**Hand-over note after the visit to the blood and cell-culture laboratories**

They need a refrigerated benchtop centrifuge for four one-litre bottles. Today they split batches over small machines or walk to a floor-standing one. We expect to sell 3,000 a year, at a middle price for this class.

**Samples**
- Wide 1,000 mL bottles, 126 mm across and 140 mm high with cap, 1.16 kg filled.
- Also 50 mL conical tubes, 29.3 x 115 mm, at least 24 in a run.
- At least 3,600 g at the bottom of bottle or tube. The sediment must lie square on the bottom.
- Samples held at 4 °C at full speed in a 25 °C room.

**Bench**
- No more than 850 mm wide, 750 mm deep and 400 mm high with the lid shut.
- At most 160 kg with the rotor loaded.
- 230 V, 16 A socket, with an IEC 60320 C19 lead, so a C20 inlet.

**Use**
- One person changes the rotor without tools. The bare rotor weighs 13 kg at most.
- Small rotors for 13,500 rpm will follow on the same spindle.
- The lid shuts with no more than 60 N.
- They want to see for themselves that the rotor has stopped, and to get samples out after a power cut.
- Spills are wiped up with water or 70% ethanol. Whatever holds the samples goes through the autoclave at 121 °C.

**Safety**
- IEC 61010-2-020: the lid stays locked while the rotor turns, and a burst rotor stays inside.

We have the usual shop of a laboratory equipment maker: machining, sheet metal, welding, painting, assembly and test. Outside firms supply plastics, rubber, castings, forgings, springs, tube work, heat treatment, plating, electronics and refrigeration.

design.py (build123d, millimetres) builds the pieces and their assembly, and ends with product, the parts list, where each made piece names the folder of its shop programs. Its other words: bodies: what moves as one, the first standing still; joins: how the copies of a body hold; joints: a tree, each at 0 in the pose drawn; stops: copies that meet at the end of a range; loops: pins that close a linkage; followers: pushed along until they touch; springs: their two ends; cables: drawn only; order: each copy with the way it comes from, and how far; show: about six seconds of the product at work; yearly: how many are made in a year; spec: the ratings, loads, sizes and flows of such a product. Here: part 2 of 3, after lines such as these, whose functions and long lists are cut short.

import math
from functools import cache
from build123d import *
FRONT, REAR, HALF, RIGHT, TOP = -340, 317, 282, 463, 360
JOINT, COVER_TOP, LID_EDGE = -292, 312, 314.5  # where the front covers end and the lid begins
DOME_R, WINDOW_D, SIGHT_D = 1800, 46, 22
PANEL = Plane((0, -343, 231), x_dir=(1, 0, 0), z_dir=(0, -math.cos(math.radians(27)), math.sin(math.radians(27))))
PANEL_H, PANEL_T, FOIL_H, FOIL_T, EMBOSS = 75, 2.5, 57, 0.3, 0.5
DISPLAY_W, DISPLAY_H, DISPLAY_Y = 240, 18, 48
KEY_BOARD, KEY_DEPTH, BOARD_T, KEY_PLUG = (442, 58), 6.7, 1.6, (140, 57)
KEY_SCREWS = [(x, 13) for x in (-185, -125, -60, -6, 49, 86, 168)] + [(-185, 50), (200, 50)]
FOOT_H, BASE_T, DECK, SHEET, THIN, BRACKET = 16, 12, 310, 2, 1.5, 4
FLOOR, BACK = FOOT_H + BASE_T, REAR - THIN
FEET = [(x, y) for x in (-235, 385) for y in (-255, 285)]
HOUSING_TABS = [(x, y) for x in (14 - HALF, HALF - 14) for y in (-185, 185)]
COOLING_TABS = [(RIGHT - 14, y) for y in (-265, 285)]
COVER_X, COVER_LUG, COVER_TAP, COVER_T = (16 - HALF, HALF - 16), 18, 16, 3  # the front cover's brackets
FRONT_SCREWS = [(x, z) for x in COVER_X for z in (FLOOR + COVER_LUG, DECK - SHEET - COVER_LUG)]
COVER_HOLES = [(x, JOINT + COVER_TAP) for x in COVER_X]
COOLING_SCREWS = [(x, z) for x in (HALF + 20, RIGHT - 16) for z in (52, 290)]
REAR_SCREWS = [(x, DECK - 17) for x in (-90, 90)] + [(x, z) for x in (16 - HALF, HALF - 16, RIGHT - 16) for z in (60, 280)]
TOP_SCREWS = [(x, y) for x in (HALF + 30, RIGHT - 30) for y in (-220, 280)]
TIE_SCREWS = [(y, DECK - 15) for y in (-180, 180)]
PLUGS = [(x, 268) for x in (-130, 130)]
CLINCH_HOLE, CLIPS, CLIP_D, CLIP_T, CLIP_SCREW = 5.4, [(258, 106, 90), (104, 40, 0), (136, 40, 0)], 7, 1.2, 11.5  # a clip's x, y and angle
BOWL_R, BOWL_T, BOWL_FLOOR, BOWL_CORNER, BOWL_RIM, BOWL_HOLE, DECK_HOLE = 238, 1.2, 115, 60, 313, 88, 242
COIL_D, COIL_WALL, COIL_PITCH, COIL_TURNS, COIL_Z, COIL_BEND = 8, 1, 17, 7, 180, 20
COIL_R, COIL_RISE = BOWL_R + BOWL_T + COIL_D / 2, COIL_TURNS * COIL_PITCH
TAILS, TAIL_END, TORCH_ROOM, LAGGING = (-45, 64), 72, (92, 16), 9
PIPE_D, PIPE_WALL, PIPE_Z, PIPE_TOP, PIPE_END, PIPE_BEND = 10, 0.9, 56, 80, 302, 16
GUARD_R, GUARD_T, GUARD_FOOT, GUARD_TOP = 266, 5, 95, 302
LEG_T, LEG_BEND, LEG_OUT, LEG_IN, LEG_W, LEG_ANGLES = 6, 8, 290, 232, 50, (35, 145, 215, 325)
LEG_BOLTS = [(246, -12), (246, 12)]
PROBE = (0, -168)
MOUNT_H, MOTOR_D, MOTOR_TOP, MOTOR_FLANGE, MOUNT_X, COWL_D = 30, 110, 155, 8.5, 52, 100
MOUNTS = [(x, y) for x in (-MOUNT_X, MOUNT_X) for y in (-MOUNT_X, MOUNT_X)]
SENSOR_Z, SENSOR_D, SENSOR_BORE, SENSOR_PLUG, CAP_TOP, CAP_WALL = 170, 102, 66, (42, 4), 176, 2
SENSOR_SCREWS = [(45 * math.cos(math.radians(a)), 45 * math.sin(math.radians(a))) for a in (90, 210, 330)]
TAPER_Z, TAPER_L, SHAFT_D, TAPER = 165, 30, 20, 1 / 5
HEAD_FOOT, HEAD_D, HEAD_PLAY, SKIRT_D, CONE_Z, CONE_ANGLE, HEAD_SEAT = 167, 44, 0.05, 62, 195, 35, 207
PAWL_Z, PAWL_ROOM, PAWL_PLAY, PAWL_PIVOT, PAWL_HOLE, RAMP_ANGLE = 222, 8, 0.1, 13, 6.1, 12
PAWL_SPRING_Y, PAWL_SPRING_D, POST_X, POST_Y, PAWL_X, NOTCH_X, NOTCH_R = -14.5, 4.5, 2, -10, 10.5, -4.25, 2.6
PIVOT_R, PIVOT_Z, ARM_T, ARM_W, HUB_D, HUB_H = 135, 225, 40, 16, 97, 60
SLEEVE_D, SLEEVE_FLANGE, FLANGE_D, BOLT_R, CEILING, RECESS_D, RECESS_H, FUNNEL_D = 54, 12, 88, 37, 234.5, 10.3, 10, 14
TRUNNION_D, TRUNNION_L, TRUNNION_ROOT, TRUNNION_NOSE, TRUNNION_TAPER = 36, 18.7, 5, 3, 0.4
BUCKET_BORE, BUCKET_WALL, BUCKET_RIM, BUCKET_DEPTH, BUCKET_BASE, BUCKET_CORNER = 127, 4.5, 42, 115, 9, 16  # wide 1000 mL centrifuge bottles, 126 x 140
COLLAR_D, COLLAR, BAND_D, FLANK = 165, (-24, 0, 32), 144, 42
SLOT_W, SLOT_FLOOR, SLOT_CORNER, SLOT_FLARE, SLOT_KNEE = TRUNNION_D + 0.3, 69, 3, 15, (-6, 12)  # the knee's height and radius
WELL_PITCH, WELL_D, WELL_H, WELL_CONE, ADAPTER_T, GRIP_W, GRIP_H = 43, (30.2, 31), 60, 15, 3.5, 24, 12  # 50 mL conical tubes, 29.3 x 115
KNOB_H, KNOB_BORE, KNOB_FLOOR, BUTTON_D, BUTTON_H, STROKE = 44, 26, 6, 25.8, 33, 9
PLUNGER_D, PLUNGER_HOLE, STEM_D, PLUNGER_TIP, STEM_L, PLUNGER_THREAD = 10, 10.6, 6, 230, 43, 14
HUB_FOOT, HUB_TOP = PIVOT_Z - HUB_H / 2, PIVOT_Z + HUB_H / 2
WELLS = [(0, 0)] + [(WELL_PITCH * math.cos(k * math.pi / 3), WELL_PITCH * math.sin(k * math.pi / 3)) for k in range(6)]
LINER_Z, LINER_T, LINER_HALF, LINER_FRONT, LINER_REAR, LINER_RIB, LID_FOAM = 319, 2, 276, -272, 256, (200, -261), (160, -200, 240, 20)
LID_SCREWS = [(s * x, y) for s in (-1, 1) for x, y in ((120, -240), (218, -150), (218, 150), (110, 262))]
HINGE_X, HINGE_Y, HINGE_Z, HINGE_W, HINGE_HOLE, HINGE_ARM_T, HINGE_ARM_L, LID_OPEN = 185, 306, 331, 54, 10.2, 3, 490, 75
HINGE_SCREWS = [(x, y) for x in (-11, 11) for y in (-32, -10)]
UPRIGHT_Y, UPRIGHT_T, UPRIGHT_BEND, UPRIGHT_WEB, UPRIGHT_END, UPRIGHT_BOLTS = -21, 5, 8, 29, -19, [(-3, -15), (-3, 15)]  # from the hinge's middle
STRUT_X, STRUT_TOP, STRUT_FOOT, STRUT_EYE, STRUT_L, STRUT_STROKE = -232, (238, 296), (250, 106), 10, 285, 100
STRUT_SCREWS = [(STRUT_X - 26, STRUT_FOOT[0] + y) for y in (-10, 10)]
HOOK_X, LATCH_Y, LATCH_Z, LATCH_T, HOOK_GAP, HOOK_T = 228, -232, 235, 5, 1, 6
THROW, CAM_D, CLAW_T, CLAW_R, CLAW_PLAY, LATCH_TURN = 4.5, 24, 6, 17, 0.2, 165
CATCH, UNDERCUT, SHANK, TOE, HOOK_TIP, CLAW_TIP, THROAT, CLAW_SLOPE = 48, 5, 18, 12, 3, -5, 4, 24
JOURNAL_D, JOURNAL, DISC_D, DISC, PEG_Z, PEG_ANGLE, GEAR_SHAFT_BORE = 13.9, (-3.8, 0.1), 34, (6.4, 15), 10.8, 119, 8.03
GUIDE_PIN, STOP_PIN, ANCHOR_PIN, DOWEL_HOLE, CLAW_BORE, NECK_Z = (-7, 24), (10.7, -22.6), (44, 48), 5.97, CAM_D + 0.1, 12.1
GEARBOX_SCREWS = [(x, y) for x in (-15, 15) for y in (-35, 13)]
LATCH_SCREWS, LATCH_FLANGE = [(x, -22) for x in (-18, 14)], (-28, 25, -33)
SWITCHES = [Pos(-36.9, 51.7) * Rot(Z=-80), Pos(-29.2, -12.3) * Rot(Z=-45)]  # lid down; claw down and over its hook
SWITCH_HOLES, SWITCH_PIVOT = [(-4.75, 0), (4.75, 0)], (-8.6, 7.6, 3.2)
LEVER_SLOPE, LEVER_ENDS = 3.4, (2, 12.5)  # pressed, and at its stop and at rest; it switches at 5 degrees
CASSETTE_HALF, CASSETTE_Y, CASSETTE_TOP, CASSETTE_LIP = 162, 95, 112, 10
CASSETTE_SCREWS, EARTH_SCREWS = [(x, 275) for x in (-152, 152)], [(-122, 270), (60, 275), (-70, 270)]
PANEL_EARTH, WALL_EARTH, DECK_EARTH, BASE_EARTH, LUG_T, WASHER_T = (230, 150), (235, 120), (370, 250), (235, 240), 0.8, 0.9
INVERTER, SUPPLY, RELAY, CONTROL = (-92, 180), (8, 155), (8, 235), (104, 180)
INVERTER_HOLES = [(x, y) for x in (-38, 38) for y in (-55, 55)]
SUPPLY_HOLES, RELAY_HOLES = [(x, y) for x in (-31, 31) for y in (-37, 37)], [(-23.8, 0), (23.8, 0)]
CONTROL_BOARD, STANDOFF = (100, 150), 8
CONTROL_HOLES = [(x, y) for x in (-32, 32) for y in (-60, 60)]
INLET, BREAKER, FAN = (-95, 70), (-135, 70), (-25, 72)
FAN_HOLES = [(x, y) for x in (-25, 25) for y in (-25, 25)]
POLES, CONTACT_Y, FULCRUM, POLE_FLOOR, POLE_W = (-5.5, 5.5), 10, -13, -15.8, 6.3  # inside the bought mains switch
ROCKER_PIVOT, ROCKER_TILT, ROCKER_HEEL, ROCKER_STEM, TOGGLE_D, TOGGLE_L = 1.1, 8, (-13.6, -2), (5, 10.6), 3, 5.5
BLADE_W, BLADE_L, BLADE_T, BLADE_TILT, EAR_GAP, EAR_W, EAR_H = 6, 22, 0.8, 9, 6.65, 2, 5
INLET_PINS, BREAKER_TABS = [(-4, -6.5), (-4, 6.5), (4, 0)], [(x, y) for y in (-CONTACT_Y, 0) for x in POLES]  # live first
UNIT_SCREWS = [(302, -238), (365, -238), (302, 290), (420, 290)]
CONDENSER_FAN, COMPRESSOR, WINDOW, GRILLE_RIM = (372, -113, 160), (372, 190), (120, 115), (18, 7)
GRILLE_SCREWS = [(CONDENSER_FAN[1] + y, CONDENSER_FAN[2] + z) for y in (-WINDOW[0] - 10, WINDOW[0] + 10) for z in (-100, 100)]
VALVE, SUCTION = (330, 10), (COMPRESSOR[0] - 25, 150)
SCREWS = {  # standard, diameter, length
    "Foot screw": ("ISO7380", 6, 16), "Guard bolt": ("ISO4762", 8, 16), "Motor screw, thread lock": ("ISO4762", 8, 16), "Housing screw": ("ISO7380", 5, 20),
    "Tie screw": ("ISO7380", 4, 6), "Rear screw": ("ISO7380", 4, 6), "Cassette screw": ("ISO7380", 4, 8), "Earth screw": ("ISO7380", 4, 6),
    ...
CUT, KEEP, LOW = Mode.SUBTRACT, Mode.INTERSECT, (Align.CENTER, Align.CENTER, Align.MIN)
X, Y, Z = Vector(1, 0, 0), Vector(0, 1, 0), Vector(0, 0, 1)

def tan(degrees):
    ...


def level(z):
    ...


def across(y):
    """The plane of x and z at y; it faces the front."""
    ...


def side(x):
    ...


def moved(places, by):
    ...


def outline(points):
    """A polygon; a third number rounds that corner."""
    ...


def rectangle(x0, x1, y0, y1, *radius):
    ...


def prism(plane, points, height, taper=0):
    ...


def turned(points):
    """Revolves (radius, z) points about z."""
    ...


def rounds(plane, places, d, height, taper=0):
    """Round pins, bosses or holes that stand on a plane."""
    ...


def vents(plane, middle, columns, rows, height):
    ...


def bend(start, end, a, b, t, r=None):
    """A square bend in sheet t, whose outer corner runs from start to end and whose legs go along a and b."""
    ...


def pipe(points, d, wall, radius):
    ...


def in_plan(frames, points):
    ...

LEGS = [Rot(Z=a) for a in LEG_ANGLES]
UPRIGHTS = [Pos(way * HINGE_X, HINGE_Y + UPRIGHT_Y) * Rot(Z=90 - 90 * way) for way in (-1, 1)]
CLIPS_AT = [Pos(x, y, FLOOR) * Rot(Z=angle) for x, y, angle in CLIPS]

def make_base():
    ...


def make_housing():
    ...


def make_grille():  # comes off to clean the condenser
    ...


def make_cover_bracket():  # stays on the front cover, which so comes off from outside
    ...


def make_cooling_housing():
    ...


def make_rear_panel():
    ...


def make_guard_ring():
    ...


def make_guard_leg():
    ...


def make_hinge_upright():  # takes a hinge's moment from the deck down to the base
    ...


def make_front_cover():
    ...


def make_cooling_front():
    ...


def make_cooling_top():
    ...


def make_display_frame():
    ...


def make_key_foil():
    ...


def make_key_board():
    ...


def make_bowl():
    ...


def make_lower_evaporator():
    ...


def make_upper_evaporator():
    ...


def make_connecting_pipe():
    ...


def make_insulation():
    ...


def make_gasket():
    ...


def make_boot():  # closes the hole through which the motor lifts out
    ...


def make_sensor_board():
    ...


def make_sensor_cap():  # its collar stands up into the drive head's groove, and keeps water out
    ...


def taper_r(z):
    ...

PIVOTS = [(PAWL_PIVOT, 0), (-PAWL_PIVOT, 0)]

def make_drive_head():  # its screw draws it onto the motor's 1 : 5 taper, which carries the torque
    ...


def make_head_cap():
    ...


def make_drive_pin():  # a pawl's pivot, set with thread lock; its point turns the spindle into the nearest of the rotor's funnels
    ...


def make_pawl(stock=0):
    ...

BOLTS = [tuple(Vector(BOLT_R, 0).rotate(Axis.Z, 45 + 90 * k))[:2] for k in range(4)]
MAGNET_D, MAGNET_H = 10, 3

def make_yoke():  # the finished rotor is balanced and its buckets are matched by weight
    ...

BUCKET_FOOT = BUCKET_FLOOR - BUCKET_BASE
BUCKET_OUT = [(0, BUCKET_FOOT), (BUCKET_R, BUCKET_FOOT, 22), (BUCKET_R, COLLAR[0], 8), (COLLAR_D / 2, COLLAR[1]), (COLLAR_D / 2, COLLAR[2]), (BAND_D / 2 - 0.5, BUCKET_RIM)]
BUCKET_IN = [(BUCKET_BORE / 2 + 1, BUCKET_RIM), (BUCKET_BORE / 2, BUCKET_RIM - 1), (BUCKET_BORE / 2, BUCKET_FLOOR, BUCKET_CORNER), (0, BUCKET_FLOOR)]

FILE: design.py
def lozenge():
    """What stays of the bucket's collar: a band, and a lug at each pin."""
    x, y = BAND_D / 2 / math.cos(math.radians(FLANK)), BAND_D / 2 / math.sin(math.radians(FLANK))
    return [(x, 0, BAND_D / 2), (0, y), (-x, 0, BAND_D / 2), (0, -y)]


SLOT_MOUTH = (SLOT_W / 2 + 20 * tan(SLOT_FLARE), SLOT_KNEE[0] - 20)


def slot_outline():
    """The seat for a pin, with a flared mouth."""
    half = [(SLOT_W / 2, (TRUNNION_D - SLOT_W) / 2), (SLOT_W / 2, *SLOT_KNEE), SLOT_MOUTH]
    with BuildSketch() as sketch:
        with Locations((0, half[0][1])):
            Circle(SLOT_W / 2)
        add(outline(half + [(-x, *rest) for x, *rest in half[::-1]]))
    return sketch.sketch


def make_bucket():  # takes an adapter or a 1000 mL bottle; its origin lies between the pins
    with BuildPart() as slot:
        with BuildSketch(across(-SLOT_FLOOR)):
            add(slot_outline())
        extrude(amount=20)
        fillet(slot.edges().group_by(Axis.Y)[-1].sort_by(Axis.Z)[1:], SLOT_CORNER)
    with BuildPart() as bucket:
        add(turned(BUCKET_OUT + BUCKET_IN))
        add(prism(level(BUCKET_FOOT), lozenge(), 2 * BUCKET_DEPTH), mode=KEEP)
        with PolarLocations(0, 2):
            add(slot.part, mode=CUT)
    return bucket.part


WELL_IN = [(0, ADAPTER_T), (2.5, ADAPTER_T), (WELL_D[0] / 2, ADAPTER_T + WELL_CONE + 0.5), (WELL_D[1] / 2, WELL_H + ADAPTER_T - 0.6), (WELL_D[1] / 2 + 0.6, WELL_H + ADAPTER_T), (0, WELL_H + ADAPTER_T)]


WELL_OUT = [(0, 0), (6, 0), (6.2, 2.9), (8.4, 5.6), (8.6, 0), (11.8, 0), (12, 10), (14.6, 12, 0.6), (14.8, 0),  # a round foot, a ring and the barrel back the cone
            (WELL_D[1] / 2 + ADAPTER_T - 0.6, 0), (WELL_D[1] / 2 + ADAPTER_T, WELL_H), (0, WELL_H)]


def make_adapter():
    r, top, grip = BUCKET_BORE / 2 - 0.5, WELL_H + ADAPTER_T, BUCKET_DEPTH + GRIP_H
    with BuildPart() as adapter:
        add(turned([(0, WELL_H), (r, WELL_H), (r - 0.6, grip), (r - 2.4, grip), (r - 3, top), (0, top)]))
        for way in (-1, 1):  # leaves a rim and two grips
            add(prism(across(r + 1), [(way * (GRIP_W / 2 + 3), top + 18, 8), (way * 2 * r, top + 18), (way * 2 * r, grip + 1), (way * GRIP_W / 2, grip + 1)], 2 * r + 2), mode=CUT)
        with Locations(*WELLS):
            add(turned(WELL_OUT))
            add(turned(WELL_IN), mode=CUT)
        add(turned([(0, 0), (BUCKET_BORE / 2, 0, BUCKET_CORNER), (BUCKET_BORE / 2, grip), (0, grip)]), mode=KEEP)
    return adapter.part


KNOB_OUT = [(FLANGE_D / 2, 0), (FLANGE_D / 2, KNOB_FLOOR), (17, KNOB_FLOOR, 2), (17, KNOB_H - 8, 2), (28, KNOB_H - 8), (28, KNOB_H, 2)]
KNOB_IN = [(KNOB_BORE / 2 + 0.5, KNOB_H), (KNOB_BORE / 2, KNOB_H - 0.5), (KNOB_BORE / 2, KNOB_FLOOR), (STEM_D / 2 + 0.1, KNOB_FLOOR), (STEM_D / 2 + 0.1, 0)]
BUTTON_Z, BUTTON_BORE, BUTTON_POCKET, BUTTON_THREAD = HUB_TOP + KNOB_FLOOR + STROKE, 12, 18, 29
BUTTON_MARK = [(6, 0)], 5, -1  # place, width and depth
BUTTON = [(BUTTON_D / 2 - 0.5, 0), (BUTTON_D / 2, 0.5), (BUTTON_D / 2, BUTTON_H, 2)]
PLUNGER_L = HUB_TOP - PLUNGER_TIP
PLUNGER = [(0.5, -PLUNGER_L), (PLUNGER_D / 2, (PLUNGER_D / 2 - 0.5) / tan(30) - PLUNGER_L), (PLUNGER_D / 2, 0), (STEM_D / 2, 0), (STEM_D / 2, STEM_L - 0.7), (STEM_D / 2 - 0.7, STEM_L)]


def make_knob():
    with BuildPart() as knob:
        add(turned(KNOB_OUT + KNOB_IN))
        add(rounds(level(0), BOLTS, 5.5, KNOB_FLOOR), mode=CUT)
    return knob.part


def make_button():
    with BuildPart() as button:
        add(turned([(0, 0), *BUTTON, (0, BUTTON_H)]))
        add(rounds(level(BUTTON_H), *BUTTON_MARK), mode=CUT)  # filled with black epoxy, it shows through the windows whether the rotor turns
        for d, depth in ((BUTTON_BORE, BUTTON_POCKET), (STEM_D, BUTTON_THREAD), (STEM_D - 1, BUTTON_THREAD + 2)):
            add(rounds(level(0), [(0, 0)], d, depth), mode=CUT)
    return button.part


def make_plunger():  # screwed into the button with thread lock
    return turned([(0, -PLUNGER_L), *PLUNGER, (0, STEM_L)])


def coil(outer, wire, length, *_):
    return turned(rectangle(outer / 2 - wire, outer / 2, 0, length))


SPRINGS = {  # outside, wire, fitted and free length, active coils, ends
    "Pawl spring": (PAWL_SPRING_D, 0.4, 18.4, 24, 10, "closed"), "Button spring": (10, 0.8, STROKE + BUTTON_POCKET, 36, 7, "closed"),
    "Claw spring": (8, 0.8, ANCHOR_PIN[1] + THROW - 6, 33, 24, "hooks"),
}


def make_pawl_spring():
    return coil(*SPRINGS["Pawl spring"])


def make_button_spring():
    return coil(*SPRINGS["Button spring"])


def make_claw_spring():
    return coil(*SPRINGS["Claw spring"])


# ---------------------------------------------------------------- lid and latches

HOOK_BACK, CLAW_BACK = CLAW_TIP - THROAT - SHANK, HOOK_TIP + THROAT + SHANK


def make_lid_liner():  # also the shield over the rotor
    s, w, top = 2 * LINER_T, HINGE_X - HINGE_W / 2 - 12, LINER_Z + 12
    half, front = LINER_RIB
    with BuildPart() as liner:
        add(prism(level(LINER_Z), rectangle(s - LINER_HALF, LINER_HALF - s, LINER_FRONT, LINER_REAR), LINER_T))
        add(prism(level(LINER_Z), rectangle(-w, w, LINER_REAR, HINGE_Y - 16 - s), LINER_T))
        add(bend((-w, HINGE_Y - 16, LINER_Z), (w, HINGE_Y - 16, LINER_Z), -Y, Z, LINER_T))
        add(prism(across(HINGE_Y - 16), rectangle(-w, w, LINER_Z + s, top + 10), LINER_T))
        add(prism(level(LINER_Z), rectangle(-half - s, half + s, LINER_FRONT, front + s), LINER_T), mode=CUT)
        add(bend((-half, front, LINER_Z), (half, front, LINER_Z), Y, Z, LINER_T))
        add(prism(across(front), rectangle(-half, half, LINER_Z + s, top), -LINER_T))  # keeps the edge between the hooks down on the gasket
        for way in (-1, 1):
            add(bend((way * LINER_HALF, -225, LINER_Z), (way * LINER_HALF, LINER_REAR, LINER_Z), X * -way, Z, LINER_T))
            add(prism(side(way * LINER_HALF), rectangle(-225, LINER_REAR, LINER_Z + s, top), -way * LINER_T))
        for places, d in (([(0, 0)], SIGHT_D), (LID_SCREWS, 5)):
            add(rounds(level(LINER_Z), places, d, LINER_T), mode=CUT)
        for x in (-HOOK_X, HOOK_X):
            add(prism(level(LINER_Z), moved(rectangle(-HOOK_T / 2 - 0.2, HOOK_T / 2 + 0.2, HOOK_BACK - 0.2, HOOK_TIP + 0.2), (x, LATCH_Y)), LINER_T), mode=CUT)
    return liner.part


def make_lid_foam():
    half, front, rear, high = LID_FOAM
    return prism(level(0), rectangle(-half, half, front, rear, 20), high).cut(rounds(level(0), [(0, 0)], SIGHT_D + 2, high))


def make_hinge_base():  # its origin lies on the hinge's axis; the web's rear edge is the lid's stop
    s, w, z = 2 * BRACKET, HINGE_W / 2, DECK - HINGE_Z
    with BuildPart() as base:
        add(prism(level(z), rectangle(s - w, w - s, -46, -2), BRACKET))
        for way, d in ((-1, 8.2), (1, HINGE_HOLE)):
            add(bend((way * w, -46, z), (way * w, -2, z), X * -way, Z, BRACKET))
            add(prism(side(way * w), [(-46, z + s), (-2, z + s), (-2, z + s + 2), (10, z + s + 2, 6), (10, 10, 9), (-12, 10, 9), (-46, 0, 3)], -way * BRACKET))
            add(rounds(side(way * w), [(0, 0)], d, -way * BRACKET), mode=CUT)
        add(rounds(level(z), HINGE_SCREWS, 4, BRACKET), mode=CUT)
    return base.part


def make_hinge_arm():  # runs on to the hook as the lid's rib
    t, w, z = HINGE_ARM_T, HINGE_W / 2 - BRACKET - 0.5, LINER_Z + LINER_T - HINGE_Z
    heel = [tuple(Vector(p).rotate(Axis.Z, LID_OPEN))[:2] for p in ((-2, -10), (-2, -20.3), (3, -20.3))]
    end = LINER_REAR - HINGE_Y
    with BuildPart() as arm:
        add(prism(level(z), rectangle(2 * t - w, w - 2 * t, end - HINGE_ARM_L, end), t))
        for way in (-1, 1):
            add(bend((way * w, end - HINGE_ARM_L, z), (way * w, end, z), X * -way, Z, t))
            add(prism(side(way * w), [(end - HINGE_ARM_L, z + 2 * t), (end, z + 2 * t), (end, z + 2 * t + 1), (-20, z + 2 * t + 1), (-8, -9.5, 4), (6, -9.5, 4), *heel,
                                      (6, 13, 8), (end - HINGE_ARM_L + 80, 13), (end - HINGE_ARM_L, 3, 3)], -way * t))
            add(rounds(side(way * w), [(0, 0)], HINGE_HOLE, -way * t), mode=CUT)
    return arm.part


def make_strut_lug():  # the gas spring's upper bracket; its origin lies at the pin
    s, z = 2 * BRACKET, LINER_Z - STRUT_TOP[1]
    with BuildPart() as lug:
        add(prism(side(-BRACKET), [(-18, z - s), (-18, z - s - 4), (-11, -11, 8), (11, -11, 8), (18, z - s - 4), (18, z - s)], BRACKET))
        add(bend((-BRACKET, -18, z), (-BRACKET, 18, z), X, -Z, BRACKET))
        add(prism(level(z), rectangle(BRACKET, 70, -18, 18), -BRACKET))  # reaches under the hinge arm
        add(rounds(side(0), [(0, 0)], 6.2, -BRACKET), mode=CUT)
    return lug.part


def make_strut_bracket():
    s, z = 2 * BRACKET, FLOOR - STRUT_FOOT[1]
    with BuildPart() as bracket:
        add(prism(side(-BRACKET), [(-20, z + s), (20, z + s), (20, z + 25), (11, 11, 8), (-11, 11, 8), (-20, z + 25)], BRACKET))
        add(bend((0, -20, z), (0, 20, z), -X, Z, BRACKET))
        add(prism(level(z), [(-s, -20), (-38, -20, 3), (-38, 20, 3), (-s, 20)], BRACKET))
        add(rounds(side(0), [(0, 0)], 6.2, -BRACKET), mode=CUT)
        add(rounds(level(z), moved(STRUT_SCREWS, (-STRUT_X, -STRUT_FOOT[0])), 6.6, BRACKET), mode=CUT)
    return bracket.part


def catch(x, rise=0, *radius):
    """A point of the undercut face on which hook and claw meet; a pull draws them together."""
    return (x, CATCH + rise + x * tan(UNDERCUT), *radius)


def make_lid_hook():  # hangs through the liner by its head
    under, top, throat, foot = LINER_Z - LATCH_Z, LINER_Z + LINER_T - LATCH_Z, HOOK_BACK + SHANK, CATCH - TOE
    return prism(level(HOOK_GAP), [(HOOK_BACK, top), (HOOK_BACK, foot + 8), (HOOK_BACK + 6, foot), (HOOK_TIP - 4, foot), (HOOK_TIP, foot + 5), catch(HOOK_TIP), catch(throat, 0, 2),
                                   (throat, under - 12, 4), (HOOK_TIP, under - 3), (HOOK_TIP, top), (24, top), (24, top + 7, 3), (-15, top + 7), (HOOK_BACK - 4, top + 3), (HOOK_BACK - 4, top)], HOOK_T)


SWITCH_SCREWS = in_plan(SWITCHES, SWITCH_HOLES)


def make_latch_plate():  # a channel from base to deck, which takes the lid's pull down to the base; its pins are pressed 4 mm deep
    s, top, foot, (front, rear, edge) = 2 * LATCH_T, DECK - SHEET - LATCH_Z, FLOOR - LATCH_Z, LATCH_FLANGE
    with BuildPart() as plate:
        add(prism(level(0), [(front, top - s), (front, top - s - 3), (-46, top - s - 3, 5), (-46, -25, 5), (front, -60), (front, foot + s),
                             (rear, foot + s), (rear, -45), (52, 30, 5), (52, 56, 5), (rear, 56, 3), (rear, top - s)], -LATCH_T))
        for y, way, d in ((top, -1, 4), (foot, 1, 6.6)):
            add(bend((front, y, 0), (rear, y, 0), Y * way, -Z, LATCH_T))
            add(prism(across(y), [(front, -s), (rear, -s), (rear, edge, 3), (front, edge, 3)], -way * LATCH_T))
            add(rounds(across(y), LATCH_SCREWS, d, -way * LATCH_T), mode=CUT)
        for places, d in (([(0, 0)], JOURNAL_D + 0.1), ([GUIDE_PIN, STOP_PIN], DOWEL_HOLE), ([ANCHOR_PIN], 6), (SWITCH_SCREWS, 2)):
            add(rounds(level(0), places, d, -LATCH_T), mode=CUT)
        with Locations(*GEARBOX_SCREWS):
            CounterSinkHole(2.25, 4.5, LATCH_T, 90)
    return plate.part


def make_eccentric():
    with BuildPart() as eccentric:
        add(turned([(0, JOURNAL[0]), (JOURNAL_D / 2 - 0.3, JOURNAL[0]), (JOURNAL_D / 2, JOURNAL[0] + 0.3), (JOURNAL_D / 2, JOURNAL[1]), (0, JOURNAL[1])]))
        add(rounds(level(JOURNAL[1]), [(0, -THROW)], CAM_D, DISC[0] - JOURNAL[1]))
        add(rounds(level(DISC[0]), [(0, 0)], DISC_D, DISC[1] - DISC[0]))
        add(rounds(level(-LATCH_T), [(0, 0)], GEAR_SHAFT_BORE, 21), mode=CUT)
        add(rounds(Plane((0, 0, PEG_Z), z_dir=X.rotate(Axis.Z, PEG_ANGLE)), [(0, 0)], 4, DISC_D), mode=CUT)
    return eccentric.part


CORD_PIN, SPRING_PIN = (CLAW_BACK - SHANK / 2, 44), (ANCHOR_PIN[0], 0)


def make_claw(stock=0):  # its origin is the middle of the eccentric; the slope at its front rides on the guide pin, and its toe works the switch
    top, throat, end = CATCH + THROW + TOE, CLAW_BACK - SHANK, SPRING_PIN[0] + 7
    slope = [(GUIDE_PIN[0] + 3 / math.cos(math.radians(CLAW_SLOPE)) + (y - GUIDE_PIN[1] - THROW) * tan(CLAW_SLOPE), y) for y in (30, 10)]
    with BuildPart() as claw:
        with BuildSketch():
            add(outline([(end, -7, 5), (end, 7, 5), (CLAW_BACK, 7, 5), (CLAW_BACK, top, 10), (throat - 2, top, 3), catch(CLAW_TIP, THROW + 4), catch(CLAW_TIP, THROW, 0.8),
                         catch(throat, THROW, 2), (throat, 32, 3), (*slope[0], 1), slope[1], (-21.2, -2, 2), (-21.2, -5, 2), (0, -5), (0, -7)]))
            Circle(CLAW_R)
            Circle(CLAW_BORE / 2 - stock, mode=CUT)
            with Locations(CORD_PIN, SPRING_PIN):
                Circle(3, mode=CUT)
        extrude(amount=CLAW_T)
    return claw.part


# ---------------------------------------------------------------- electronics cassette

def make_cassette():  # its lips keep out water that runs on the base
    s, w, face, lip = 2 * THIN, CASSETTE_HALF, across(REAR), (FLOOR + 2 * THIN, FLOOR + CASSETTE_LIP)
    y0, y1 = CASSETTE_Y + s, REAR - s
    with BuildPart() as cassette:
        add(prism(level(FLOOR), rectangle(s - w, w - s, y0, y1), THIN))
        for way in (-1, 1):
            add(bend((way * w, y0, FLOOR), (way * w, y1, FLOOR), X * -way, Z, THIN))
            add(prism(side(way * w), rectangle(y0, y1, *lip), -way * THIN))
        for y, out in ((CASSETTE_Y, Y), (REAR, -Y)):
            add(bend((s + 1 - w, y, FLOOR), (w - s - 1, y, FLOOR), out, Z, THIN))
        add(prism(across(CASSETTE_Y), rectangle(s + 1 - w, w - s - 1, *lip), -THIN))
        half = [(w - s - 1, FLOOR + s), (w - s - 1, FLOOR + s + 1), (w, FLOOR + s + 1), (w, CASSETTE_TOP, 2)]
        add(prism(face, half + [(-x, *rest) for x, *rest in half[::-1]], THIN))
        add(vents(face, (90, FAN[1]), 11, 1, THIN), mode=CUT)
        add(vents(face, FAN, 4, 1, THIN), mode=CUT)
        add(rounds(face, moved(FAN_HOLES, FAN), 5, THIN), mode=CUT)
        add(prism(face, moved(rectangle(-12.5, 12.5, -16.5, 16.5), INLET), THIN), mode=CUT)  # IEC 60320 C20
        add(prism(face, moved(rectangle(-11.1, 11.1, -15.1, 15.1), BREAKER), THIN), mode=CUT)
        for places, d in ((CASSETTE_SCREWS + moved(INVERTER_HOLES, INVERTER), 4.5), (moved(SUPPLY_HOLES, SUPPLY), 3.5), (moved(CONTROL_HOLES, CONTROL), 4.2), (moved(RELAY_HOLES, RELAY) + EARTH_SCREWS, CLINCH_HOLE)):
            add(rounds(level(FLOOR), places, d, THIN), mode=CUT)
    return cassette.part


def make_control_board():
    with BuildPart() as board:
        Box(*CONTROL_BOARD, BOARD_T, align=LOW)
        add(rounds(level(0), CONTROL_HOLES, 3.2, BOARD_T), mode=CUT)
    return board.part


# ---------------------------------------------------------------- bought parts

def with_socket(body, top, flats, depth):
    with BuildPart() as part:
        add(body)
        with BuildSketch(level(top)):
            RegularPolygon(flats / 2, 6, major_radius=False)
        extrude(amount=-depth, mode=CUT)
    return part.part


@cache
def make_screw(name):
    standard, d, length = SCREWS[name]
    r, shank = d / 2, [(0, -length), (0.4 * d, -length), (d / 2, 0.1 * d - length)]
    if standard == "ISO4762":
        head, key = {2: (1.9, 1.5), 5: (4.25, 4), 6: (5, 5), 8: (6.5, 6)}[d]
        return with_socket(turned([*shank, (r, 0), (head, 0), (head, 0.9 * d), (head - 0.1 * d, d), (0, d)]), d, key, 0.55 * d)
    if standard == "ISO7380":
        head, key = {3: (2.85, 2), 4: (3.8, 2.5), 5: (4.75, 3), 6: (5.25, 4)}[d]
        return with_socket(turned([*shank, (r, 0), (head, 0), (head, 0.15 * d), (0.48 * d, 0.55 * d), (0, 0.55 * d)]), 0.55 * d, key, 0.35 * d)
    if standard == "ISO10642":
        return with_socket(turned([*shank, (r, -0.62 * d), (1.12 * d, 0), (0, 0)]), 0, 2.5, 1.8)
    if standard == "ISO4026":
        return with_socket(turned([*shank, (r, 0), (0, 0)]), 0, 2, 2.5)
    return turned([(0, -length), (0.1 * d, -length), (r, 0.8 * d - length), (r, 0), (0.95 * d, 0), (0.95 * d, 0.48 * d), (0.62 * d, 0.83 * d), (0, 0.83 * d)])


SHOULDER_SCREWS = {"Strut pin": (8, 12, 6, 11, 13, 5.5), "Hinge pin": (10, 50, 8, 13, 16, 7)}  # shoulder, thread, head


def make_shoulder_screw(name):
    d, length, thread, thread_l, head, high = SHOULDER_SCREWS[name]
    top = length + high
    return with_socket(turned([(0, -thread_l), (thread / 2, -thread_l), (thread / 2, 0), (d / 2, 0), (d / 2, length), (head / 2, length), (head / 2, top - 0.6), (head / 2 - 0.6, top), (0, top)]), top, d / 2, 0.55 * high)


def make_nut(d, flats, high, collar=0):
    with BuildPart() as nut:
        with BuildSketch():
            RegularPolygon(flats / 2, 6, major_radius=False)
        extrude(amount=high)
        if collar:
            add(rounds(level(high), [(0, 0)], 0.94 * flats, collar, 20))
        add(rounds(level(0), [(0, 0)], d, high + collar), mode=CUT)
    return nut.part


def make_clinch_nut(d, shank, body):
    return turned([(d / 2, -0.9), (shank / 2, -0.9), (shank / 2, 0), (body / 2, 0), (body / 2, 2), (d / 2, 2)])


def make_standoff():
    return turned(rectangle(1.5, 2.1, 0, STANDOFF))


def make_dowel():
    return turned([(0, 0), (2.4, 0), (3, 0.6), (3, 17.4), (2.4, 18), (0, 18)])


def make_necked_pin(length):
    neck = length - 4.8
    return turned([(0, 0), (2.4, 0), (3, 0.6), (3, neck), (2, neck), (2, neck + 1.6), (3, neck + 1.6), (3, length - 0.6), (2.4, length), (0, length)])


def make_earth_lug():
    with BuildPart() as lug:
        add(prism(level(0), [(-4.25, -4.25, 4.2), (2, -4.25, 3), (8, -1.7), (8, 1.7), (2, 4.25, 3), (-4.25, 4.25, 4.2)], LUG_T))
        add(rounds(side(7), [(0, 2)], 4, 6))
        add(rounds(level(0), [(0, 0)], 4.3, LUG_T), mode=CUT)
    return lug.part


def make_lock_washer():
    return turned(rectangle(2.05, 3.8, 0, WASHER_T))


def make_seal_ring():
    return turned(rectangle(5.3, 7, 0, 1))


def make_seal_lip():
    return turned([(4.35, 0.3), (4.6, -0.15), (4.8, -0.15), (5.3, 0), (5.3, 1), (4.8, 1.15), (4.6, 1.15), (4.35, 0.7)])


def make_cable_clip():
    r = CLIP_D / 2 + CLIP_T
    with BuildPart() as clip:
        add(rounds(across(5), [(0, r)], 2 * r, 10))
        add(prism(level(0), [(0, -5), (CLIP_SCREW + 5, -5, 4), (CLIP_SCREW + 5, 5, 4), (0, 5)], 2 * CLIP_T))
        add(rounds(across(5), [(0, r)], CLIP_D, 10), mode=CUT)
        add(rounds(level(0), [(CLIP_SCREW, 0)], 4.4, 2 * CLIP_T), mode=CUT)
    return clip.part


def make_magnet():
    return turned(rectangle(0, MAGNET_D / 2, 0, MAGNET_H))


def make_foot():
    return turned([(3.2, 0), (25, 0), (22, -FOOT_H, 2), (6.5, -FOOT_H), (6.5, -7), (3.2, -7)])


def make_mount_stud():
    return turned([(0, -20), (4, -20), (4, 0), (14.7, 0), (14.7, 2), (0, 2)])


def make_mount_rubber():
    return turned([(0, 2), (15, 2), (15, MOUNT_H - 2), (6.2, MOUNT_H - 2), (6.2, MOUNT_H - 9), (0, MOUNT_H - 9)])


def make_mount_plate():
    return turned([(0, -9), (6.2, -9), (6.2, -2), (14.7, -2), (14.7, 0), (4, 0), (4, -8), (0, -8)])


def make_motor():  # the fan in its cowl draws air through the base and blows it up between the fins
    z, w, duct = FLOOR + MOUNT_H, MOUNT_X + 11, COWL_D / 2 - 6
    with BuildPart() as motor:
        add(turned([(0, FLOOR - 4), (COWL_D / 2, FLOOR - 4, 2), (COWL_D / 2, z), (MOTOR_D / 2, z), (MOTOR_D / 2, MOTOR_TOP, 2), (SHAFT_D / 2 + 0.05, MOTOR_TOP), (SHAFT_D / 2 + 0.05, FLOOR + 16), (0, FLOOR + 16)]))
        add(prism(level(z), rectangle(-w, w, -w, w, 11), MOTOR_FLANGE).cut(rounds(level(z), [(0, 0)], MOTOR_D - 10, MOTOR_FLANGE)))
        with BuildSketch(level(FLOOR - 4)), PolarLocations(duct, 24):
            Rectangle(8, 7)
        extrude(amount=z + MOTOR_FLANGE - FLOOR + 4, mode=CUT)
        with BuildSketch(level(z + MOTOR_FLANGE)), PolarLocations(duct + 4, 24):
            Rectangle(16, 7)
        extrude(amount=MOTOR_TOP - z - MOTOR_FLANGE - 10, mode=CUT)
        add(prism(level(z + MOTOR_FLANGE), rectangle(-20, 20, 50, 72), 20))  # terminal box
        add(rounds(level(z), MOUNTS, 9, MOTOR_FLANGE), mode=CUT)
        add(rounds(level(MOTOR_TOP), SENSOR_SCREWS, 7, SENSOR_Z - MOTOR_TOP))
        add(rounds(level(SENSOR_Z), SENSOR_SCREWS, 3, -9), mode=CUT)
    return motor.part


def make_motor_shaft():
    top = TAPER_Z + TAPER_L
    return turned([(0, FLOOR + 16.1), (SHAFT_D / 2, FLOOR + 16.1), (SHAFT_D / 2, TAPER_Z), (taper_r(top), top), (3, top), (3, top - 16), (0, top - 16)])


def make_probe():
    return turned([(0, -14), (4, -14), (4, 0), (7, 0), (7, 2), (2.5, 3), (2.5, 9, 2), (0, 9)])


def strut_eye(way):
    with BuildPart() as eye:
        add(prism(level(-STRUT_EYE / 2), [(-8 * way, -8, 7.9), (20 * way, -8), (20 * way, 8), (-8 * way, 8, 7.9)], STRUT_EYE))
        add(rounds(level(-STRUT_EYE / 2), [(0, 0)], 8.1, STRUT_EYE), mode=CUT)
    return eye.part


def make_strut_tube():
    with BuildPart() as part:
        add(rounds(side(20), [(0, 0)], 18, 142))
        add(rounds(side(26), [(0, 0)], 8.2, 142), mode=CUT)
        add(strut_eye(1))
    return part.part


def make_strut_rod():
    with BuildPart() as rod:
        add(rounds(side(-20), [(0, 0)], 8, 48 + STRUT_STROKE - STRUT_L))
        add(strut_eye(-1))
    return rod.part


def make_gear_motor():  # worm gear motor 58 x 40, its motor pointing down
    with BuildPart() as motor:
        add(prism(level(0), rectangle(-20, 20, -40, 18, 3), -33))
        add(rounds(level(0), [(0, 0)], 13, 1))
        add(rounds(across(-40), [(0, -16.5)], 31.5, 52))
        add(rounds(across(-92), [(-10, -16.5), (10, -16.5)], 2.8, 8))  # tags
        add(rounds(level(1), [(0, 0)], 8.1, -34), mode=CUT)
        add(rounds(level(0), GEARBOX_SCREWS, 4, -6), mode=CUT)
    return motor.part


def make_gear_shaft():
    with BuildPart() as shaft:
        add(rounds(level(-33), [(0, 0)], 8, 50))
        add(prism(level(5), rectangle(3, 5, -4, 4), 12), mode=CUT)
    return shaft.part


def make_switch():
    with BuildPart() as switch:
        add(prism(level(0), rectangle(-9.9, 9.9, -2.9, 7.3), 6.4))
        for x in (-8, 0.8, 8):
            add(prism(level(1.6), rectangle(x - 0.25, x + 0.25, -9.3, -2.9), 3.2))
        add(rounds(level(0), SWITCH_HOLES, 2.35, 6.4), mode=CUT)
        add(rounds(level(1.3), [SWITCH_PIVOT[:2]], 1.3, 3.8), mode=CUT)
    return switch.part


def make_switch_lever():
    with BuildPart() as lever:
        with Locations(Location(SWITCH_PIVOT, (0, 0, LEVER_SLOPE))):
            Cylinder(0.6, 3.6)
            Box(16, 0.3, 3.6, align=(Align.MIN, Align.CENTER, Align.CENTER))
    return lever.part


def make_display():
    with BuildPart() as display:
        Box(DISPLAY_W + 6, DISPLAY_H + 6, KEY_DEPTH - PANEL_T - 0.3, align=LOW)
        add(prism(level(0), rectangle(0.2 - DISPLAY_W / 2, DISPLAY_W / 2 - 0.2, 0.2 - DISPLAY_H / 2, DISPLAY_H / 2 - 0.2, 1.2), KEY_DEPTH + FOIL_T))
    return display.part


def make_inverter():
    with BuildPart() as inverter:
        Box(104, 150, 56, align=LOW)
        with Locations((0, 0, 10)), GridLocations(10, 1, 10, 1):
            Box(6, 150, 16, align=LOW, mode=CUT)  # cooling channels
        add(prism(level(40), rectangle(-45, 45, 60, 75), 16), mode=CUT)  # terminals
        add(rounds(level(0), INVERTER_HOLES, 4, 8), mode=CUT)
    return inverter.part


def make_power_supply():
    with BuildPart() as supply:
        Box(82, 99, 30, align=LOW)
        add(prism(level(18), rectangle(-40, 40, 32.5, 49.5), 12), mode=CUT)  # terminals
        add(rounds(level(0), SUPPLY_HOLES, 3, 2), mode=CUT)
    return supply.part


def make_relay():
    with BuildPart() as relay:
        Box(60, 45, 23, align=LOW)
        add(rounds(level(3), RELAY_HOLES, 11, 20), mode=CUT)
        add(rounds(level(0), RELAY_HOLES, 4.5, 3), mode=CUT)
    return relay.part


def snap_in(w, h, rim, depth, tabs):
    """A housing that snaps into a cut-out w x h in the cassette's face."""
    with BuildPart() as body:
        add(prism(level(0), rectangle(-w / 2 - 1.4, w / 2 + 1.4, -h / 2 - 1, h / 2 + 1, 1), rim))
        add(prism(level(0), rectangle(0.15 - w / 2, w / 2 - 0.15, 0.15 - h / 2, h / 2 - 0.15), -depth))
        for way in (-1, 1):
            add(prism(side(-4), [(way * (h / 2 - 0.2), -THIN), (way * (h / 2 + 0.6), -THIN), (way * (h / 2 - 0.2), -10)], 8))
        with Locations(*[(x, y, -depth) for x, y in tabs]):
            Box(6.3, 0.8, 18)
    return body.part


def make_inlet():  # IEC 60320 C20
    with BuildPart() as inlet:
        add(snap_in(25, 33, 2, 28, INLET_PINS))
        add(prism(level(2), rectangle(-10.5, 10.5, -14.5, 14.5, 3), -20), mode=CUT)
        with Locations(*[(x, y, -18) for x, y in INLET_PINS]):
            Box(2, 5, 16, align=LOW)
    return inlet.part


TOGGLE_REACH = ((ROCKER_PIVOT - FULCRUM) * math.cos(math.radians(BLADE_TILT)) - BLADE_T - TOGGLE_D / 2) / math.cos(math.radians(ROCKER_TILT + BLADE_TILT))  # from the pivot to a plunger's ball
ROCKER_SPRING = (2.9, 0.4, TOGGLE_REACH - TOGGLE_L, 9.4, 9)  # outside, wire, fitted and free length, active coils


def make_breaker():
    near, end = CONTACT_Y - 0.4, BLADE_L / 2 + 0.2
    half = [(0.4, FULCRUM - 0.4), (0.4, POLE_FLOOR), (near, POLE_FLOOR), *[(y, FULCRUM - y * tan(BLADE_TILT)) for y in (near, end)], (end, 0)]
    stop = ROCKER_PIVOT + Vector(ROCKER_HEEL).rotate(Axis.Z, ROCKER_TILT).Y
    with BuildPart() as breaker:
        add(snap_in(22.2, 30.2, 2.2, 17, BREAKER_TABS))
        add(prism(level(stop), rectangle(-10.2, 10.2, -14, 14), 8), mode=CUT)
        add(rounds(side(-10.7), [(0, ROCKER_PIVOT)], 1.3, 21.4), mode=CUT)
        for x in POLES:  # the middle tab ends in the blade's knife edge, the outer one in the fixed contact; opposite lies a rest
            add(prism(side(x - POLE_W / 2), [(0, FULCRUM), *half, *[(-y, z) for y, z in half[::-1]]], POLE_W), mode=CUT)
    return breaker.part


def make_rocker():
    (y, z), (d, length), stems = ROCKER_HEEL, ROCKER_STEM, [(x, 0) for x in POLES]
    with BuildPart() as rocker:
        add(prism(side(-10), [(0, 1.4), (13.2, 3.3), (-y, z), (y, z), (-13.2, 3.3)], 20))
        add(rounds(side(-10.6), [(0, 0)], 1.2, 21.2))
        add(rounds(level(0), stems, d, -length))
        add(rounds(level(0), stems, TOGGLE_D + 0.1, -length), mode=CUT)
    return rocker.part


def make_rocker_spring():
    return coil(*ROCKER_SPRING)


def make_rocker_plunger():  # climbs its blade, and snaps it over as it passes the knife edge
    with BuildPart() as plunger:
        Cylinder(TOGGLE_D / 2, TOGGLE_L, align=LOW)
        Sphere(TOGGLE_D / 2)
    return plunger.part


def make_contact_blade():
    with BuildPart() as blade:
        Box(BLADE_W, BLADE_L, BLADE_T, align=LOW)
        with GridLocations(0, EAR_GAP + BLADE_T, 1, 2):  # by these ears the rocker's stem forces a sticking blade over
            Box(EAR_W, BLADE_T, EAR_H, align=LOW)
    return blade.part


def impeller(d, hub, high, blades):
    with BuildPart() as wheel:
        with PolarLocations(0, blades), Locations(Location((d / 4, 0, 0), (32, 0, 0))):
            Box(d / 2 - 2, high * 1.4, 1.2)
        Cylinder(hub / 2, high)
        Cylinder(2.05, high, mode=CUT)
    return wheel.part


def make_fan():
    with BuildPart() as fan:
        add(prism(level(0), rectangle(-30, 30, -30, 30, 4), 25))
        add(rounds(level(0), [(0, 0)], 57, 25), mode=CUT)
        add(rounds(level(0), FAN_HOLES, 4.3, 25), mode=CUT)
        with PolarLocations(0, 2, 0, 180):
            Box(58, 3, 3, align=LOW)
        add(turned([(0, 0), (15, 0), (15, 4), (2, 4), (2, 22), (6, 22), (6, 23), (0, 23)]))
    return fan.part


def make_plug():
    return turned([(0, 1.5), (8.25, 1.5, 1), (8.25, 0), (6.45, 0), (6.45, -THIN), (6.85, -THIN - 0.2), (5.9, -9.5), (5.4, -9.5), (5.4, 0), (0, 0)])

def make_condenser():  # with the unit's tray, the shroud and the fan's motor
    x, y, z = CONDENSER_FAN
    with BuildPart() as unit:
        add(prism(level(FLOOR), rectangle(290, 434, -250, 302, 5), 2))
        add(rounds(level(FLOOR), UNIT_SCREWS, 6.6, 2), mode=CUT)
        add(prism(side(x + 14), rectangle(y - 125, y + 125, FLOOR + 2, z + 125), 70))
        with Locations((x + 84, y, z)), Locations(*[(0, dy, 0) for dy in range(-114, 115, 6)]):
            Box(16, 3, 236, mode=CUT)  # fins
        add(rounds(side(x - 18), [(y, z)], 212, 32))
        add(rounds(side(x - 18), [(y, z)], 208, 50), mode=CUT)
        add(prism(side(x - 18), rectangle(y - 7, y + 7, z - 105, z + 105), 3))
        with Locations(Location((x - 18, y, z), (0, 90, 0))):
            for r in range(45, 100, 10):
                add(turned(rectangle(r, r + 2, 0, 2)))  # finger guard
        add(rounds(side(x - 60), [(y, z)], 76, 48.5))
        add(rounds(side(x - 12), [(y, z)], 4, 24))
        add(rounds(side(x + 11.5), [(y, z)], 12, 2))
    return unit.part


def make_compressor():
    with BuildPart() as compressor:
        with BuildSketch(level(FLOOR + 16)):
            with Locations(COMPRESSOR):
                SlotOverall(200, 148, rotation=90)
        extrude(amount=180)
        fillet(compressor.edges().filter_by(Plane.XY), 35)
        add(prism(level(FLOOR + 14), moved(rectangle(-55, 55, -85, 85, 10), COMPRESSOR), 3))
        add(rounds(level(FLOOR + 2), moved(rectangle(-43, 43, -73, 73), COMPRESSOR), 20, 12))
        add(prism(across(COMPRESSOR[1] + 118), rectangle(COMPRESSOR[0] - 28, COMPRESSOR[0] + 28, 120, 170, 4), 30))  # start relay and capacitor
    return compressor.part


LIQUID_LINE = [(VALVE[0], TAILS[0], PIPE_Z), (VALVE[0], VALVE[1] - 8, PIPE_Z)]
SUCTION_LINE = [(SUCTION[0], TAILS[1], PIPE_Z), (SUCTION[0], TAILS[1], SUCTION[1]), (SUCTION[0], COMPRESSOR[1] - 100, SUCTION[1])]


def make_lagging(line):  # from the foam to the valve or the compressor; it closes the foam's hole round the tail
    y = line[0][1]
    return pipe([(COIL_R, y, GUARD_FOOT + TORCH_ROOM[1]), (COIL_R, y, PIPE_Z), *line], PIPE_D + 2 * LAGGING, LAGGING, PIPE_BEND)


def make_unit_pipes():
    x, y = COMPRESSOR
    end, stub = CONDENSER_FAN[1] + 125, PIPE_END - 10
    with BuildPart() as pipes:
        add(pipe([(x + 20, y - 90, 150), (x + 20, 50, 150), (425, 50, 150), (425, end, 150)], 6, 0.8, 12))  # hot gas
        add(pipe([(425, end, PIPE_Z), (425, 34, PIPE_Z), (VALVE[0], 34, PIPE_Z), LIQUID_LINE[0], (stub, TAILS[0], PIPE_Z)], COIL_D, COIL_WALL, PIPE_BEND))
        add(pipe([(stub, TAILS[1], PIPE_Z), *SUCTION_LINE[:2], (SUCTION[0], y - 85, SUCTION[1])], COIL_D, COIL_WALL, PIPE_BEND))
        add(rounds(side(348), [(34, PIPE_Z)], 20, 45))  # filter drier
        add(rounds(level(PIPE_Z - 8), [VALVE, (403, 34)], 16, 38))  # expansion valve, pressure switch
        add(make_compressor(), mode=CUT)
    return pipes.part


def make_sample_tube():  # 50 mL conical tube with its cap
    return turned([(0, 0), (2.5, 0), (14.65, 15), (14.65, 102), (17.5, 102), (17.5, 115, 1), (0, 115)])


def make_bottle():  # wide 1000 mL centrifuge bottle with its cap
    return turned([(0, 0), (63, 0, BUCKET_CORNER), (63, 112, 10), (50, 122), (50, 140, 2), (0, 140)])


# ---------------------------------------------------------------- assembly

def on(plane, places, flip=False):
    """Places on a plane, z along its normal or against it."""
    return [plane.location * Pos(x, y) * Rot(X=180 * flip) for x, y in places]


def in_each(frames, places, part):
    return [frame * place * part for frame in frames for place in places]


def screws(name, places, frames=(Location(),)):
    return in_each(frames, places, make_screw(name))


def point(place, *p):
    return list((place * Pos(*p)).position)


BUCKETS = [Rot(Z=90 * k) * Pos(PIVOT_R, 0, PIVOT_Z) for k in range(4)]
PAWLS = [Rot(Z=0), Rot(Z=180)]
STRUT_PINS = [Pos(STRUT_X, *STRUT_TOP), Pos(STRUT_X, *STRUT_FOOT)]
STRUT_WAY = (STRUT_PINS[1].position - STRUT_PINS[0].position).normalized()
STRUT_EYES = [Plane(pin.position + X * 6, x_dir=STRUT_WAY, z_dir=X).location for pin in STRUT_PINS]
TRAY, KEYS = FLOOR + THIN, PANEL.offset(-KEY_DEPTH - BOARD_T)
PAWL_SPRING_X = NOTCH_X - 1.3
INLET_AT, BREAKER_AT = on(across(REAR), [INLET, BREAKER], True)
ROCKER_AT = BREAKER_AT * Pos(Z=ROCKER_PIVOT) * Rot(X=ROCKER_TILT)
TOGGLES, BLADES = [ROCKER_AT * Pos(x, 0, -TOGGLE_REACH) for x in POLES], [BREAKER_AT * Pos(x, 0, FULCRUM) * Rot(X=-BLADE_TILT) for x in POLES]
FAN_AT = on(across(BACK - 25), [FAN], True)[0]
CASE_EARTHS = [*on(side(HALF - SHEET), [WALL_EARTH], True), *on(level(DECK - SHEET), [DECK_EARTH], True), *on(across(BACK), [PANEL_EARTH])]
EARTHS = on(level(TRAY), EARTH_SCREWS[:2]) + CASE_EARTHS + on(level(TRAY), EARTH_SCREWS[2:]) + on(level(FLOOR), [BASE_EARTH])  # each on a spot that is masked from the paint
EARTH_LEADS = (1, 1, 1, 1, 1, 3, 4)
LUGS = [place * Pos(Z=k * LUG_T) * Rot(Z=90 * k) for place, leads in zip(EARTHS, EARTH_LEADS) for k in range(leads)]
EARTH_WASHERS = [place * Pos(Z=leads * LUG_T) for place, leads in zip(EARTHS, EARTH_LEADS)]
COVER_BRACKETS = [Pos(x, JOINT, z) * Rot(Y=turn) for x in COVER_X for z, turn in ((FLOOR, 0), (DECK - SHEET, 180))]
CLAW_AT = Pos(0, -THROW, CLAW_PLAY)
CASE_NUTS = [*on(across(BACK - SHEET), REAR_SCREWS), *on(side(HALF + SHEET), TIE_SCREWS), *[place * Pos(Z=-t) * Rot(X=180) for place, t in zip(CASE_EARTHS, (SHEET, SHEET, THIN))],
             *on(side(RIGHT - SHEET), GRILLE_SCREWS, True)]

if __name__ == "__main__":
    assembly = Compound(children=[
        Location() * make_base(),  # Base-1
        *in_each(on(level(FOOT_H), FEET), [Location()], make_foot()),  # Foot
        *screws("Foot screw", on(level(FOOT_H - 7), FEET, True)),  # Foot screw
        Location() * make_guard_ring(),  # Guard ring-1
        *in_each(LEGS, [Location()], make_guard_leg()),  # Guard leg
        *screws("Guard bolt", on(level(FLOOR + LEG_T), LEG_BOLTS), LEGS),  # Guard bolt
        *[place * make_hinge_upright() for place in UPRIGHTS],  # Hinge upright
        *screws("Upright screw", on(level(FLOOR + UPRIGHT_T), UPRIGHT_BOLTS), UPRIGHTS),  # Upright screw
        *[place * make_cable_clip() for place in CLIPS_AT],  # Cable clip
        *screws("Clip screw", on(level(2 * CLIP_T), [(CLIP_SCREW, 0)]), CLIPS_AT),  # Clip screw
        Location() * make_housing(),  # Housing-1
        Location() * make_cooling_housing(),  # Cooling housing-1
        *[place * make_clinch_nut(5, 6.4, 8.7) for place in on(level(FLOOR + SHEET), HOUSING_TABS + COOLING_TABS)],  # Housing nut
        *screws("Housing screw", on(level(FOOT_H), HOUSING_TABS + COOLING_TABS, True)),  # Housing screw
        *[place * make_clinch_nut(4, CLINCH_HOLE, 7.9) for place in CASE_NUTS],  # Case nut
        *screws("Tie screw", on(side(HALF - SHEET), TIE_SCREWS, True)),  # Tie screw
        Location() * make_rear_panel(),  # Rear panel-1
        *screws("Rear screw", on(across(REAR), REAR_SCREWS, True)),  # Rear screw
        *[place * make_plug() for place in on(across(REAR), PLUGS, True)],  # Release plug
        Location() * make_front_cover(),  # Front cover-1
        Location() * make_cooling_front(),  # Cooling front-1
        *[place * make_cover_bracket() for place in COVER_BRACKETS],  # Cover bracket
        *screws("Cover screw", on(across(JOINT + COVER_T), FRONT_SCREWS, True) + on(across(JOINT + SHEET), COOLING_SCREWS, True)),  # Cover screw
        *screws("Upper front screw", on(level(DECK), COVER_HOLES)),  # Upper front screw
        *screws("Lower front screw", on(level(FOOT_H), COVER_HOLES, True)),  # Lower front screw
        Location() * make_grille(),  # Grille-1
        *screws("Grille screw", on(side(RIGHT + THIN), GRILLE_SCREWS)),  # Grille screw
        Location() * make_cooling_top(),  # Cooling top-1
        *screws("Top screw", on(level(DECK - SHEET), TOP_SCREWS, True)),  # Top screw
        PANEL.location * make_display_frame(),  # Display frame-1
        PANEL.location * make_key_foil(),  # Key foil-1
        KEYS.location * make_key_board(),  # Key board-1
        KEYS.location * Pos(0, DISPLAY_Y, BOARD_T) * make_display(),  # Display-1
        *screws("Key board screw", on(KEYS, KEY_SCREWS, True)),  # Key board screw
        Location() * make_bowl(),  # Bowl-1
        Location() * make_lower_evaporator(),  # Lower evaporator-1
        Location() * make_upper_evaporator(),  # Upper evaporator-1
        Location() * make_insulation(),  # Insulation-1
        *[Pos(0, y) * make_connecting_pipe() for y in TAILS],  # Connecting pipe
        Pos(*PROBE, BOWL_FLOOR) * make_seal_ring(),  # Probe seal ring-1
        Pos(*PROBE, BOWL_FLOOR) * make_seal_lip(),  # Probe seal lip-1
        Pos(*PROBE, BOWL_FLOOR + 1) * make_probe(),  # Temperature probe-1
        Pos(*PROBE, BOWL_FLOOR - BOWL_T - 4) * make_nut(8, 13, 4),  # Probe nut-1
        Location() * make_gasket(),  # Gasket-1
        Location() * make_boot(),  # Motor boot-1
        Location() * make_condenser(),  # Condenser-1
        Location(CONDENSER_FAN, (0, 90, 0)) * impeller(200, 48, 22, 5),  # Condenser fan-1
        Location() * make_compressor(),  # Compressor-1
        Location() * make_unit_pipes(),  # Unit pipes-1
        Location() * make_lagging(LIQUID_LINE),  # Liquid lagging-1
        Location() * make_lagging(SUCTION_LINE),  # Suction lagging-1
        *screws("Unit screw", on(level(FLOOR + 2), UNIT_SCREWS)),  # Unit screw
        *[place * make_mount_stud() for place in on(level(FLOOR), MOUNTS)],  # Mount stud
        *[place * make_mount_rubber() for place in on(level(FLOOR), MOUNTS)],  # Mount rubber
        *[place * make_mount_plate() for place in on(level(FLOOR + MOUNT_H), MOUNTS)],  # Mount plate
        *[place * make_nut(8, 13, 4) for place in on(level(FOOT_H), MOUNTS, True)],  # Mount lock nut
        Location() * make_motor(),  # Motor-1
        Location() * make_motor_shaft(),  # Motor shaft-1
        *screws("Motor screw, thread lock", on(level(FLOOR + MOUNT_H + MOTOR_FLANGE), MOUNTS)),  # Motor screw, thread lock
        Pos(Z=SENSOR_Z) * make_sensor_board(),  # Sensor board-1
        Location() * make_sensor_cap(),  # Sensor cap-1
        *screws("Sensor screw", on(level(SENSOR_Z + BOARD_T + CAP_WALL), SENSOR_SCREWS)),  # Sensor screw
        Location() * make_drive_head(),  # Drive head-1
        Pos(Z=HEAD_SEAT) * make_screw("Head screw, thread lock"),  # Head screw, thread lock-1
        *[place * make_pawl() for place in PAWLS],  # Pawl
        *in_each(PAWLS, [Location((PAWL_SPRING_X, PAWL_SPRING_Y, PAWL_Z + PAWL_ROOM / 2), (0, 90, 0))], make_pawl_spring()),  # Pawl spring
        Pos(Z=PAWL_Z + PAWL_ROOM) * make_head_cap(),  # Head cap-1
        *[place * make_drive_pin() for place in on(level(PAWL_Z), PIVOTS)],  # Drive pin
        Location() * make_yoke(),  # Rotor yoke-1
